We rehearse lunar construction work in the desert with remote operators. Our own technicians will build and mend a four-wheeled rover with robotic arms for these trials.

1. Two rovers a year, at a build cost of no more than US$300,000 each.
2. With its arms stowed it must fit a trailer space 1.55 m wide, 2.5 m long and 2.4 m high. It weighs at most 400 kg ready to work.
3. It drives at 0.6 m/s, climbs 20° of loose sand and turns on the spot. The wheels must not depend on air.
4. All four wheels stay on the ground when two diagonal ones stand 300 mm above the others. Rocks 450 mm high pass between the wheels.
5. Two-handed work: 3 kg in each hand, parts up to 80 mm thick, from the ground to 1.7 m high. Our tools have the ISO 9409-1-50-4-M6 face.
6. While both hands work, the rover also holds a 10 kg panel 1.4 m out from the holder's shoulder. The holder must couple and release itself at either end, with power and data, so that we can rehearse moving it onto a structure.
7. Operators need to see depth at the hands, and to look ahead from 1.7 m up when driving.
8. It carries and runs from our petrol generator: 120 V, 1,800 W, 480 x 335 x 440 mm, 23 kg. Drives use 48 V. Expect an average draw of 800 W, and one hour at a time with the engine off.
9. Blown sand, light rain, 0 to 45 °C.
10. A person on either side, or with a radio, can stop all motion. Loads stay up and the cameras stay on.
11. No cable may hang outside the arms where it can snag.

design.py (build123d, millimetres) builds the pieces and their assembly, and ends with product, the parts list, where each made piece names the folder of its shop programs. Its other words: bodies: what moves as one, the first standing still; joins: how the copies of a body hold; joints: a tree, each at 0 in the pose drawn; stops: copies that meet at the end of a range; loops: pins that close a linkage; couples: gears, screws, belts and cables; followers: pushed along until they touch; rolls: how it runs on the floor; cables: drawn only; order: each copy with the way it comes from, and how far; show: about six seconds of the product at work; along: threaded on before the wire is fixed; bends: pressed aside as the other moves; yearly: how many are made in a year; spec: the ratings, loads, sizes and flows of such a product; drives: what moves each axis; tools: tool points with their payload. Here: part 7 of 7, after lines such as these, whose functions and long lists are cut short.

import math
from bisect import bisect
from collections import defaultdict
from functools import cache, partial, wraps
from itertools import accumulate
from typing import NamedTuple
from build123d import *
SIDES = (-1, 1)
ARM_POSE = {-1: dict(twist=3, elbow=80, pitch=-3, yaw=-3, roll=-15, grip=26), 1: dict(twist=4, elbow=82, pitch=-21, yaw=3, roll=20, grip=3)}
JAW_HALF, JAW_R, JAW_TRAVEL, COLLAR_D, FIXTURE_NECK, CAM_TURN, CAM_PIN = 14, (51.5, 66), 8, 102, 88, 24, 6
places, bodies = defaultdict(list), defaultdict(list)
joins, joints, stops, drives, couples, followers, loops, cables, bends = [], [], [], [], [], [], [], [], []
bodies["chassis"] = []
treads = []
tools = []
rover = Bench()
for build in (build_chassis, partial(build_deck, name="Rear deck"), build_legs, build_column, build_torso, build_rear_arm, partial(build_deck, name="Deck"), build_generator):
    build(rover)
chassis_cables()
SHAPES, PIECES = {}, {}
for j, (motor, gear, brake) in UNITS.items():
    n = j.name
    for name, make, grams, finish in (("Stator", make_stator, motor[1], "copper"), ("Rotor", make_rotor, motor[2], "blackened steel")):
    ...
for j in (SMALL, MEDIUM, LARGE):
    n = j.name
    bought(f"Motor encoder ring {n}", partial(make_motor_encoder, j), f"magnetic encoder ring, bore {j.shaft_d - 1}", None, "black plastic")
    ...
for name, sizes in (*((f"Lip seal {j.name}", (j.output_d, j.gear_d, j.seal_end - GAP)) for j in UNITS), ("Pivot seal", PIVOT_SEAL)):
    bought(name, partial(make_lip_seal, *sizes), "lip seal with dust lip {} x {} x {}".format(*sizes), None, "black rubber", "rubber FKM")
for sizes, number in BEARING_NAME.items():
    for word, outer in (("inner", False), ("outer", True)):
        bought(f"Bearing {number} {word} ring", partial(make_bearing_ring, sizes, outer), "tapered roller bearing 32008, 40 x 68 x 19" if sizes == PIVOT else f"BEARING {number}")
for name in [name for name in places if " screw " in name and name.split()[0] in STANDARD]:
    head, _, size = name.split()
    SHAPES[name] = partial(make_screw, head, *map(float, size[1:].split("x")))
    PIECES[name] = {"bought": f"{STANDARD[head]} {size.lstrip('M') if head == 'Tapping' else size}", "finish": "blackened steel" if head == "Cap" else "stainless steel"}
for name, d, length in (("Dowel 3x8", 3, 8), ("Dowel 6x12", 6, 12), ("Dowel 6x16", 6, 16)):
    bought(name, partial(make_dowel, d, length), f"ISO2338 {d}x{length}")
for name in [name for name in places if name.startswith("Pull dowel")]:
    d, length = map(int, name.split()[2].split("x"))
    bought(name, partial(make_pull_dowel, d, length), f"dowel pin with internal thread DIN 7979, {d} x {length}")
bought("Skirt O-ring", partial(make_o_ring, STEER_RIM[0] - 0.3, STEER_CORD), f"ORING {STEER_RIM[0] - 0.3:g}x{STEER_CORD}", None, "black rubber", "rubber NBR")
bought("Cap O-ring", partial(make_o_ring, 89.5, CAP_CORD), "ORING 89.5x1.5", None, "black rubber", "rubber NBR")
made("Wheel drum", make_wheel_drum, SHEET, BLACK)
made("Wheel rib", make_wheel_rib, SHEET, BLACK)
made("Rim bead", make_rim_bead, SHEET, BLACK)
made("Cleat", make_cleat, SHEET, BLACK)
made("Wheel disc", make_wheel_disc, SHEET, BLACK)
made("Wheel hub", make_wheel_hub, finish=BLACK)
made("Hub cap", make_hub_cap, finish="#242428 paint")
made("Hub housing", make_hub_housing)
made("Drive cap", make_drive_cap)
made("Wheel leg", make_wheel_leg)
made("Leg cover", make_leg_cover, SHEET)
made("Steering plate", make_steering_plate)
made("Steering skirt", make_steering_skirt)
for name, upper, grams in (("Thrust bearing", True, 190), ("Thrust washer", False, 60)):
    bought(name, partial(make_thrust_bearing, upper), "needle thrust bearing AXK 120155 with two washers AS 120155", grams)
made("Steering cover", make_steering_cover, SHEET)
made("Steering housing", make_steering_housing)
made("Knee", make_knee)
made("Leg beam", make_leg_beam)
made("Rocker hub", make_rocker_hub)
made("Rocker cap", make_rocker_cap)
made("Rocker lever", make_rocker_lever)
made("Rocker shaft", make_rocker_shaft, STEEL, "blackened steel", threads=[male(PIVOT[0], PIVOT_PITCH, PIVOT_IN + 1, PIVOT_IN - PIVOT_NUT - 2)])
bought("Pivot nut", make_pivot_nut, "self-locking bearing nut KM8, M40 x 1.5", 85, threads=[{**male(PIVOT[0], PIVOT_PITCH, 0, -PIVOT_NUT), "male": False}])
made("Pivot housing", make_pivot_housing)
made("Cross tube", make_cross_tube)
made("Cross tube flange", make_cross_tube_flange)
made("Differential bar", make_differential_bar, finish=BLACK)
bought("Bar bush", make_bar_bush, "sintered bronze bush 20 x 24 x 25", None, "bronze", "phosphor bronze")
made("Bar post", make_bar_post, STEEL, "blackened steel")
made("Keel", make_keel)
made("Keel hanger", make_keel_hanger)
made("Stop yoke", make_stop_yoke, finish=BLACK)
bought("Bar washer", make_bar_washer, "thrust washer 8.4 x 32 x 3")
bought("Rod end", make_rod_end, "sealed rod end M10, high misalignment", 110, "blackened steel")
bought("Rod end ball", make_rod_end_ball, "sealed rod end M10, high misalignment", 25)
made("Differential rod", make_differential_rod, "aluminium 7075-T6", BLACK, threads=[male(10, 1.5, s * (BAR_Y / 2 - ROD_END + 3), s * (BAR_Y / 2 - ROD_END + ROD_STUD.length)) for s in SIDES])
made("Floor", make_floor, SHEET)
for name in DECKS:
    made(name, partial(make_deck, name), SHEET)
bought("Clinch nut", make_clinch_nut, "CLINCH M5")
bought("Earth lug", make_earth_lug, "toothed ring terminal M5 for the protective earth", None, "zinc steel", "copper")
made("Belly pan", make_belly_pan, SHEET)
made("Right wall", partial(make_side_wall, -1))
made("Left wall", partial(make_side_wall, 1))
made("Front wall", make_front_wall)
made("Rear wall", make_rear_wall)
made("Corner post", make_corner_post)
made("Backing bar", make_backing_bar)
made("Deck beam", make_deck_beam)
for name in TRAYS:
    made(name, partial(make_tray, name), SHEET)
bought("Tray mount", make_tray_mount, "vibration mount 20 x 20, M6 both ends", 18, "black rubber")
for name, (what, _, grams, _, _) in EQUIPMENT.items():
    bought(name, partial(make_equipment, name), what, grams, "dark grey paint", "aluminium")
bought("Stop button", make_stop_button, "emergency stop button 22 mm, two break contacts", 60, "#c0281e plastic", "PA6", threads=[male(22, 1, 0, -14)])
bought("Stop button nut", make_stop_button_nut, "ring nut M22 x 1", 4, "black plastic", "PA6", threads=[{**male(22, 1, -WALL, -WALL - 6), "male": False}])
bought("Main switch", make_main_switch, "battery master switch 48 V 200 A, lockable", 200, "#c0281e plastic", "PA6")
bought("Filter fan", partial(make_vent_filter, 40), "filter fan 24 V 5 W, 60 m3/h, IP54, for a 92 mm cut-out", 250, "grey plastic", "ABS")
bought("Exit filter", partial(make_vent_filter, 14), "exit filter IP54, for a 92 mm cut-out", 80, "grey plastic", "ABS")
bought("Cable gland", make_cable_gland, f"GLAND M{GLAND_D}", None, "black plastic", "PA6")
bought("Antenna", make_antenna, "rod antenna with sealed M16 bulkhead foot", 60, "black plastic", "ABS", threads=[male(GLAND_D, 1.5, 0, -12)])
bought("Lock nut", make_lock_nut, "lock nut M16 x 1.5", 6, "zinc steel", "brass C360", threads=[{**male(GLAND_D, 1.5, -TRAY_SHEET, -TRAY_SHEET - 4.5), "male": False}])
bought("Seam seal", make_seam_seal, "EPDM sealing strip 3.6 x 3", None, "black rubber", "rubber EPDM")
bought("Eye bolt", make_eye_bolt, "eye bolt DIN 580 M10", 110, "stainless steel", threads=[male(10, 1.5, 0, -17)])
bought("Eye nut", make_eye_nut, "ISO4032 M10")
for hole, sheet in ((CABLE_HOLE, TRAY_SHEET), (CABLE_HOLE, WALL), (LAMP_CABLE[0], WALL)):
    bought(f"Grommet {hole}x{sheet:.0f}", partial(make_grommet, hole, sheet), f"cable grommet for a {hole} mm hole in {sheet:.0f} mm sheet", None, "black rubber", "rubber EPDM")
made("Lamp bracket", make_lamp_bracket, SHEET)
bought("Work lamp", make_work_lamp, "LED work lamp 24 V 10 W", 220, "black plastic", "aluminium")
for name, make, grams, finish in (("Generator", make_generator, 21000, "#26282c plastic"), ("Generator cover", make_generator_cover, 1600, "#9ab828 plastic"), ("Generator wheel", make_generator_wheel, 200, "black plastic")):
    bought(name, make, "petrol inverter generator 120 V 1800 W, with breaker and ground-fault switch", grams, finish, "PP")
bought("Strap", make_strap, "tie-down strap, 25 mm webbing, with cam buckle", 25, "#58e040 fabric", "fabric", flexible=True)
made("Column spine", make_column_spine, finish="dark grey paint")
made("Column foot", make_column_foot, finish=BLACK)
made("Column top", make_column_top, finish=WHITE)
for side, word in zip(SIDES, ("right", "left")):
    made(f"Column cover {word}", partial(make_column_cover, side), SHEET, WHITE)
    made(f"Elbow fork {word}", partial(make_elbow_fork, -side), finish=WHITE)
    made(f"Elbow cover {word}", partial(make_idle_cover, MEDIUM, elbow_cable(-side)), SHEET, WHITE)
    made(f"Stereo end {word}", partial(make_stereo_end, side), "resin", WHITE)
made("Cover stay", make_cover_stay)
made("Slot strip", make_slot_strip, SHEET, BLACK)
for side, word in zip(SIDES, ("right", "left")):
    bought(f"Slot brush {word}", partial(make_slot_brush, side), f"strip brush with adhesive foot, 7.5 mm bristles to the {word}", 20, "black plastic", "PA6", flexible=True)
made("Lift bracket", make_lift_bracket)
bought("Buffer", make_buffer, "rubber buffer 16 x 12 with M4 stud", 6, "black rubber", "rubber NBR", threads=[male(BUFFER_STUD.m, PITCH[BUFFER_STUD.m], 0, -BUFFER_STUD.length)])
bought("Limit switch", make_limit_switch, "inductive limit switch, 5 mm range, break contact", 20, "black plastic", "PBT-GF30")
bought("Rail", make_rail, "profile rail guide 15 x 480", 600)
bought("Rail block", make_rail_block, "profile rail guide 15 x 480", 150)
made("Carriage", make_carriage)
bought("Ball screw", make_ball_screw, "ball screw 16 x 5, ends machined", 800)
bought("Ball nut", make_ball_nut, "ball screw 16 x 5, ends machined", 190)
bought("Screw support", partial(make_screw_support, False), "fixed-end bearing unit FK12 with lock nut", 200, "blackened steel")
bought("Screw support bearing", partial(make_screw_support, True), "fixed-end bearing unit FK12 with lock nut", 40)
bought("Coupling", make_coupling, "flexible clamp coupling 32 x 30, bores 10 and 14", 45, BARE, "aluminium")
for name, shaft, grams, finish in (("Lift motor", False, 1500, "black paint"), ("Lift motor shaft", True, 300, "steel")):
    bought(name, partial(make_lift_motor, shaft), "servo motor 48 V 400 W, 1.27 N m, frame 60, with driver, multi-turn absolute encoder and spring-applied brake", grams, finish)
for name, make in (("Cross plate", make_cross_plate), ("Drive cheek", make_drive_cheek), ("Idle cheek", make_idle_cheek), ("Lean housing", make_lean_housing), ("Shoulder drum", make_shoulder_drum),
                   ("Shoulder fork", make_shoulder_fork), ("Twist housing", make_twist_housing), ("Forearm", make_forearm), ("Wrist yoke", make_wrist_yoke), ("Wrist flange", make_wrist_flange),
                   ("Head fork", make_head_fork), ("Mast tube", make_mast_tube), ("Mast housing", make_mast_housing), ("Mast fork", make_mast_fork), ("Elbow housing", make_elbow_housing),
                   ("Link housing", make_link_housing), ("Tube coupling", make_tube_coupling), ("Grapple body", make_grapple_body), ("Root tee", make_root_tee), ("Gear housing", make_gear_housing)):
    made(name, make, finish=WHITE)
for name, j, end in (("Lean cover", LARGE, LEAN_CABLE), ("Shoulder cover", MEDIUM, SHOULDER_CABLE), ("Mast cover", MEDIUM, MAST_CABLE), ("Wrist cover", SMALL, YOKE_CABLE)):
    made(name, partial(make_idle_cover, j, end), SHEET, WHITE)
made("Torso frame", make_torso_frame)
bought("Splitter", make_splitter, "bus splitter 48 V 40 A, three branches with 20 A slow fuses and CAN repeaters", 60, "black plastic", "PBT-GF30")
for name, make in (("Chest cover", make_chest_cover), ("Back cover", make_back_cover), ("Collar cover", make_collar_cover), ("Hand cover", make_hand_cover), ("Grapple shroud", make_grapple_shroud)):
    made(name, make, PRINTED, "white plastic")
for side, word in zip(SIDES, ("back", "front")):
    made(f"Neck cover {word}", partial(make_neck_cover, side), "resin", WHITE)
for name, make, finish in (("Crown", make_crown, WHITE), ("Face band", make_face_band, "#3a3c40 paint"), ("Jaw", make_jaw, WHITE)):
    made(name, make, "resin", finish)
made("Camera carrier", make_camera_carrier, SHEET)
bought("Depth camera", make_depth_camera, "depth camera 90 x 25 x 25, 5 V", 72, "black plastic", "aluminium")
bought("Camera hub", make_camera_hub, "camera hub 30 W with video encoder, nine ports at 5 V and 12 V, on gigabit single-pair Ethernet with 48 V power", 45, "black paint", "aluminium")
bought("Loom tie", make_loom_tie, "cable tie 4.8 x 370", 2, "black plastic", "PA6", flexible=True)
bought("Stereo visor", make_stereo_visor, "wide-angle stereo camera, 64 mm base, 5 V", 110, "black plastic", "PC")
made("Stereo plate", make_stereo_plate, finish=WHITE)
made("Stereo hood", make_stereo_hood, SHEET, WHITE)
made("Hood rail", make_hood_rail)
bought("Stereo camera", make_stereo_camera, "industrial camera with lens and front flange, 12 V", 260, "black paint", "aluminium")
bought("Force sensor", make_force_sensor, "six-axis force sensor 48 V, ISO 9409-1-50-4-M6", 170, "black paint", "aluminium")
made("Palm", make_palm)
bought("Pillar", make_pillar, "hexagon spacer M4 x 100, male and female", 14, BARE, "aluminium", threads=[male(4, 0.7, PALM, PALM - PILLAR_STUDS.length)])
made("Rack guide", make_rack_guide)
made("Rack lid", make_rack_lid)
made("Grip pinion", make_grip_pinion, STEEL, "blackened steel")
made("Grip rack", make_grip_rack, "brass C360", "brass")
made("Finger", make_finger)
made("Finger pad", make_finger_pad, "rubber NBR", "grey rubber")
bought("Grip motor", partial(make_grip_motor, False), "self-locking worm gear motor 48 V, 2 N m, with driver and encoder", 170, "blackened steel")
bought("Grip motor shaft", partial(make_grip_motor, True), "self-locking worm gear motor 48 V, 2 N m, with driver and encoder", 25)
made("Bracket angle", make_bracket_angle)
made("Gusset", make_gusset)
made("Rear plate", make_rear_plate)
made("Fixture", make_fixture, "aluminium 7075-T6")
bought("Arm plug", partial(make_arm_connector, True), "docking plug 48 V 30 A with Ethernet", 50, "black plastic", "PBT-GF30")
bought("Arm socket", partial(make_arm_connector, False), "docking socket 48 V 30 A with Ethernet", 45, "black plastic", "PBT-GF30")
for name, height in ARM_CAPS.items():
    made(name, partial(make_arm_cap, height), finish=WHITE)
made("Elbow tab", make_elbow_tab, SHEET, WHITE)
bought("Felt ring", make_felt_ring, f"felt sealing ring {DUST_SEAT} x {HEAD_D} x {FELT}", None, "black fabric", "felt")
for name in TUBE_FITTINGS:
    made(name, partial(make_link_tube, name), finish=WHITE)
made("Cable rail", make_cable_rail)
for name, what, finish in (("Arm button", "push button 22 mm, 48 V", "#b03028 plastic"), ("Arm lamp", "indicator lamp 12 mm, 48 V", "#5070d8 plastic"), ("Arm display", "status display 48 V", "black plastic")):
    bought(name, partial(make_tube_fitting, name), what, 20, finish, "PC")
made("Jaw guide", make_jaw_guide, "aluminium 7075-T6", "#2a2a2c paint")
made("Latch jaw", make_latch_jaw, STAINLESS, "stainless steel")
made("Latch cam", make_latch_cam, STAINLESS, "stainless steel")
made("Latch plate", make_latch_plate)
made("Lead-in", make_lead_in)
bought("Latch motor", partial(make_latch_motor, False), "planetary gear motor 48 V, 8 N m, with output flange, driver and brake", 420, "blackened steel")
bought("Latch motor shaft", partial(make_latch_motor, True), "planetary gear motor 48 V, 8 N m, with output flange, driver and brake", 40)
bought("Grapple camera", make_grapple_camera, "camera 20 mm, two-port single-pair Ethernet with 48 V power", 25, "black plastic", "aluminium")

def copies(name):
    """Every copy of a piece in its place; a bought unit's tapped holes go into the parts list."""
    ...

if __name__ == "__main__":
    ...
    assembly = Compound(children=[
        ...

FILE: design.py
        *copies("Circular spline L160"),  # Circular spline L160
        *copies("Flexspline L160"),  # Flexspline L160
        *copies("Wave generator L160"),  # Wave generator L160
        *copies("Bearing cap L"),  # Bearing cap L
        *copies("Flat screw M3x20"),  # Flat screw M3x20
        *copies("Torso frame"),  # Torso frame
        *copies("Cap screw M6x22"),  # Cap screw M6x22
        *copies("Splitter"),  # Splitter
        *copies("Cap screw M3x18"),  # Cap screw M3x18
        *copies("Twist housing"),  # Twist housing
        *copies("Stator M"),  # Stator M
        *copies("Bearing 6802 inner ring"),  # Bearing 6802 inner ring
        *copies("Bearing 6802 outer ring"),  # Bearing 6802 outer ring
        *copies("Rotor shaft M"),  # Rotor shaft M
        *copies("Rotor M"),  # Rotor M
        *copies("Motor shield M"),  # Motor shield M
        *copies("Brake M"),  # Brake M
        *copies("Brake disc M"),  # Brake disc M
        *copies("Circular spline M100"),  # Circular spline M100
        *copies("Flexspline M100"),  # Flexspline M100
        *copies("Wave generator M100"),  # Wave generator M100
        *copies("Cap screw M3x20"),  # Cap screw M3x20
        *copies("Lip seal M"),  # Lip seal M
        *copies("Cable sleeve M"),  # Cable sleeve M
        *copies("Motor encoder ring M"),  # Motor encoder ring M
        *copies("Servo board M"),  # Servo board M
        *copies("Sleeve bush M"),  # Sleeve bush M
        *copies("Cap screw M3x22"),  # Cap screw M3x22
        *copies("Output encoder ring M"),  # Output encoder ring M
        *copies("Output flange M"),  # Output flange M
        *copies("Pull dowel 4x12"),  # Pull dowel 4x12
        *copies("Flat screw M3x10"),  # Flat screw M3x10
        *copies("Shoulder drum"),  # Shoulder drum
        *copies("Circular spline M160"),  # Circular spline M160
        *copies("Flexspline M160"),  # Flexspline M160
        *copies("Wave generator M160"),  # Wave generator M160
        *copies("Cap screw M4x30"),  # Cap screw M4x30
        *copies("Back cover"),  # Back cover
        *copies("Chest cover"),  # Chest cover
        *copies("Cap screw M3x16"),  # Cap screw M3x16
        *copies("Cap screw M3x8"),  # Cap screw M3x8
        *copies("Collar cover"),  # Collar cover
        *copies("Cap screw M3x10"),  # Cap screw M3x10
        *copies("Drive cheek"),  # Drive cheek
        *copies("Idle cheek"),  # Idle cheek
        *copies("Idle pin L"),  # Idle pin L
        *copies("Lean cover"),  # Lean cover
        *copies("Tee housing M"),  # Tee housing M
        *copies("Bearing cap M"),  # Bearing cap M
        *copies("Neck cover back"),  # Neck cover back
        *copies("Neck cover front"),  # Neck cover front
        *copies("Head fork"),  # Head fork
        *copies("Idle pin M"),  # Idle pin M
        *copies("Elbow cover right"),  # Elbow cover right
        *copies("Crown"),  # Crown
        *copies("Depth camera"),  # Depth camera
        *copies("Cap screw M3x6"),  # Cap screw M3x6
        *copies("Face band"),  # Face band
        *copies("Jaw"),  # Jaw
        *copies("Stereo visor"),  # Stereo visor
        *copies("Camera carrier"),  # Camera carrier
        *copies("Camera hub"),  # Camera hub
        *copies("Tapping screw M2.9x13"),  # Tapping screw M2.9x13
        *copies("Mast tube"),  # Mast tube
        *copies("Mast housing"),  # Mast housing
        *copies("Loom tie"),  # Loom tie
        *copies("Mast fork"),  # Mast fork
        *copies("Mast cover"),  # Mast cover
        *copies("Stereo plate"),  # Stereo plate
        *copies("Stereo camera"),  # Stereo camera
        *copies("Stereo end right"),  # Stereo end right
        *copies("Stereo end left"),  # Stereo end left
        *copies("Stereo hood"),  # Stereo hood
        *copies("Hood rail"),  # Hood rail
        *copies("Tapping screw M2.9x9.5"),  # Tapping screw M2.9x9.5
        *copies("Shoulder fork"),  # Shoulder fork
        *copies("Shoulder cover"),  # Shoulder cover
        *copies("Elbow fork right"),  # Elbow fork right
        *copies("Forearm"),  # Forearm
        *copies("Stator S"),  # Stator S
        *copies("Bearing 6801 inner ring"),  # Bearing 6801 inner ring
        *copies("Bearing 6801 outer ring"),  # Bearing 6801 outer ring
        *copies("Rotor shaft S"),  # Rotor shaft S
        *copies("Rotor S"),  # Rotor S
        *copies("Motor shield S"),  # Motor shield S
        *copies("Brake S"),  # Brake S
        *copies("Brake disc S"),  # Brake disc S
        *copies("Circular spline S100"),  # Circular spline S100
        *copies("Flexspline S100"),  # Flexspline S100
        *copies("Wave generator S100"),  # Wave generator S100
        *copies("Cap screw M2.5x12"),  # Cap screw M2.5x12
        *copies("Lip seal S"),  # Lip seal S
        *copies("Cable sleeve S"),  # Cable sleeve S
        *copies("Motor encoder ring S"),  # Motor encoder ring S
        *copies("Servo board S"),  # Servo board S
        *copies("Sleeve bush S"),  # Sleeve bush S
        *copies("Cap screw M2.5x20"),  # Cap screw M2.5x20
        *copies("Output encoder ring S"),  # Output encoder ring S
        *copies("Output flange S"),  # Output flange S
        *copies("Flat screw M3x12"),  # Flat screw M3x12
        *copies("Tee housing S"),  # Tee housing S
        *copies("Bearing cap S"),  # Bearing cap S
        *copies("Wrist yoke"),  # Wrist yoke
        *copies("Idle pin S"),  # Idle pin S
        *copies("Wrist cover"),  # Wrist cover
        *copies("Wrist flange"),  # Wrist flange
        *copies("Dowel 6x12"),  # Dowel 6x12
        *copies("Force sensor"),  # Force sensor
        *copies("Cap screw M6x14"),  # Cap screw M6x14
        *copies("Palm"),  # Palm
        *copies("Pillar"),  # Pillar
        *copies("Rack guide"),  # Rack guide
        *copies("Grip motor"),  # Grip motor
        *copies("Grip motor shaft"),  # Grip motor shaft
        *copies("Grip pinion"),  # Grip pinion
        *copies("Grip rack"),  # Grip rack
        *copies("Dowel 3x8"),  # Dowel 3x8
        *copies("Rack lid"),  # Rack lid
        *copies("Finger"),  # Finger
        *copies("Finger pad"),  # Finger pad
        *copies("Hand cover"),  # Hand cover
        *copies("Elbow fork left"),  # Elbow fork left
        *copies("Elbow cover left"),  # Elbow cover left
        *copies("Rear plate"),  # Rear plate
        *copies("Gusset"),  # Gusset
        *copies("Bracket angle"),  # Bracket angle
        *copies("Cap screw M8x18"),  # Cap screw M8x18
        *copies("Cap screw M8x30"),  # Cap screw M8x30
        *copies("Root tee"),  # Root tee
        *copies("Gear housing"),  # Gear housing
        *copies("Cap screw M6x16"),  # Cap screw M6x16
        *copies("Stator X"),  # Stator X
        *copies("Rotor shaft X"),  # Rotor shaft X
        *copies("Rotor X"),  # Rotor X
        *copies("Motor shield X"),  # Motor shield X
        *copies("Brake X"),  # Brake X
        *copies("Brake disc X"),  # Brake disc X
        *copies("Circular spline X160"),  # Circular spline X160
        *copies("Flexspline X160"),  # Flexspline X160
        *copies("Wave generator X160"),  # Wave generator X160
        *copies("Cap screw M6x40"),  # Cap screw M6x40
        *copies("Lip seal X"),  # Lip seal X
        *copies("Cable sleeve X"),  # Cable sleeve X
        *copies("Cap screw M3x35"),  # Cap screw M3x35
        *copies("Root cap"),  # Root cap
        *copies("Grapple body"),  # Grapple body
        *copies("Jaw guide"),  # Jaw guide
        *copies("Dowel 6x16"),  # Dowel 6x16
        *copies("Arm socket"),  # Arm socket
        *copies("Lead-in"),  # Lead-in
        *copies("Cap screw M4x18"),  # Cap screw M4x18
        *copies("Fixture"),  # Fixture
        *copies("Arm plug"),  # Arm plug
        *copies("Latch jaw"),  # Latch jaw
        *copies("Latch plate"),  # Latch plate
        *copies("Latch motor"),  # Latch motor
        *copies("Latch motor shaft"),  # Latch motor shaft
        *copies("Latch cam"),  # Latch cam
        *copies("Flat screw M4x14"),  # Flat screw M4x14
        *copies("Grapple shroud"),  # Grapple shroud
        *copies("Grapple camera"),  # Grapple camera
        *copies("Cap screw M5x40"),  # Cap screw M5x40
        *copies("Output flange L"),  # Output flange L
        *copies("Link housing"),  # Link housing
        *copies("Felt ring"),  # Felt ring
        *copies("Lower tube"),  # Lower tube
        *copies("Cable rail"),  # Cable rail
        *copies("Arm button"),  # Arm button
        *copies("Arm lamp"),  # Arm lamp
        *copies("Arm display"),  # Arm display
        *copies("Tube coupling"),  # Tube coupling
        *copies("Flat screw M4x10"),  # Flat screw M4x10
        *copies("Flat screw M5x14"),  # Flat screw M5x14
        *copies("Tee housing L"),  # Tee housing L
        *copies("Arm cap"),  # Arm cap
        *copies("Elbow housing"),  # Elbow housing
        *copies("Elbow tab"),  # Elbow tab
        *copies("Upper tube"),  # Upper tube
        *copies("Deck"),  # Deck
        *copies("Seam seal"),  # Seam seal
        *copies("Cable gland"),  # Cable gland
        *copies("Generator"),  # Generator
        *copies("Generator cover"),  # Generator cover
        *copies("Generator wheel"),  # Generator wheel
        *copies("Strap"),  # Strap
    ])


def both_arms(**angles):
    return {f"{word} {name.replace('_', ' ')}": angle for name, angle in angles.items() for word in ("right", "left")}


def steered(angle):
    return {f"{place} {word} steering": way * angle for place, way in (("front", 1), ("rear", -1)) for word in ("right", "left")}


def gripping(gap):
    return {f"{word} gripper": gap / 2 - ARM_POSE[side]["grip"] for side, word in zip(SIDES, ("right", "left"))}


def rear_arm(*angles):
    return {f"rear arm {k + 1}": angle for k, angle in enumerate(angles)}


SHOW = [{"move": {"roll": 500, "mast pan": 35, "neck pan": -20, **rear_arm(0, -15, 40, 0, 0, 0, 0)}, "seconds": 1.3},
        {"move": {**steered(25), "mast pan": 0, "neck pan": 0, "mast tilt": 15, **gripping(88)}, "seconds": 0.8},
        {"move": {"lift": -240, "lean": 35, "neck tilt": 15, **both_arms(shoulder_pitch=45, shoulder_roll=10, elbow=-45, wrist_pitch=20, wrist_roll=30), **rear_arm(10, -30, 110, 20, 30, 25, 60)}, "seconds": 1.8},
        {"move": {**gripping(30), "grapple latch": CAM_TURN - 2}, "seconds": 0.6},
        {"move": {"lift": 0, "lean": 0, "neck tilt": 0, "mast tilt": 0, **steered(0), **both_arms(shoulder_pitch=35, arm_twist=10, elbow=10, wrist_pitch=0, wrist_yaw=15, wrist_roll=0)}, "seconds": 1.5}]

product = {
    "name": "Lunar work rover",
    "yearly": 2,
    "pieces": PIECES,
    "bodies": bodies,
    "joins": joins,
    "joints": joints,
    "stops": stops,
    "bends": bends,
    "loops": loops,
    "couples": couples,
    "followers": followers,
    "drives": drives,
    "tools": tools,
    "rolls": {"along": [0, -1, 0], "wheels": treads},
    # Rails: generator 120 V 15 A, with earth, through the deck's gland to the charger, whose earth terminal is bonded to floor, belly pan and deck.
    #   Battery 48 V, 125 A fuse, on 25 mm2 leads to the main switch and the negative bar. Everything else lies behind the main switch.
    #   Supply fuses, which a stop leaves on: charger 25 A, 24 V converter 15 A, 12 V converter 5 A, network switch 3 A.
    #   Load fuses, 5 A or less each: at 24 V both computers, stop relay, work lamps and fan; at 12 V radio and inertial sensor.
    #   48 V for the drives: two contactors in series, then the fuse block: each leg 35 A, torso 35 A, rear arm 30 A, lift 15 A, braking resistor 15 A.
    #   The splitter gives either arm and the neck 20 A. With every joint at its rated torque and speed a leg draws 15 A (30 at peak), an arm 14 A and the rear arm 24 A;
    #   the motion computer shares out the boards' current limits so that no branch passes its fuse, and the battery 120 A.
    # A branch is one hybrid cable of thin-wall ETFE wires: a power pair (3.3 mm2 in the 6 mm cable, 1.3 in the 4 mm one, 0.35 behind a 5 A fuse in the wrist's lead),
    #   a CAN FD pair and an Ethernet pair. The power pair is spliced through at each joint, so that a board's plug carries that joint's current only.
    # A servo board drives its motor's three phases and its brake through two plugs, and reads both encoder rings with its own sensors.
    # Lift, grip and latch motors have their drivers in them; the limit switches go to the lift's. Force sensors and arm buttons branch off the bus beside them.
    # Two Ethernet pairs run point to point from the network switch, which also powers their cameras, so that these see on after a stop:
    #   one past lean joint, splitter and neck to the camera hub of head and mast, the other along the rear arm from camera to camera.
    # Either stop button, or the radio's stop receiver, opens the stop relay: both contactors drop and all brakes fall in.
    "cables": cables,
    "order": rover.steps,
    "show": SHOW,
    "spec": {"grams": 280000, "volts": 48},
}
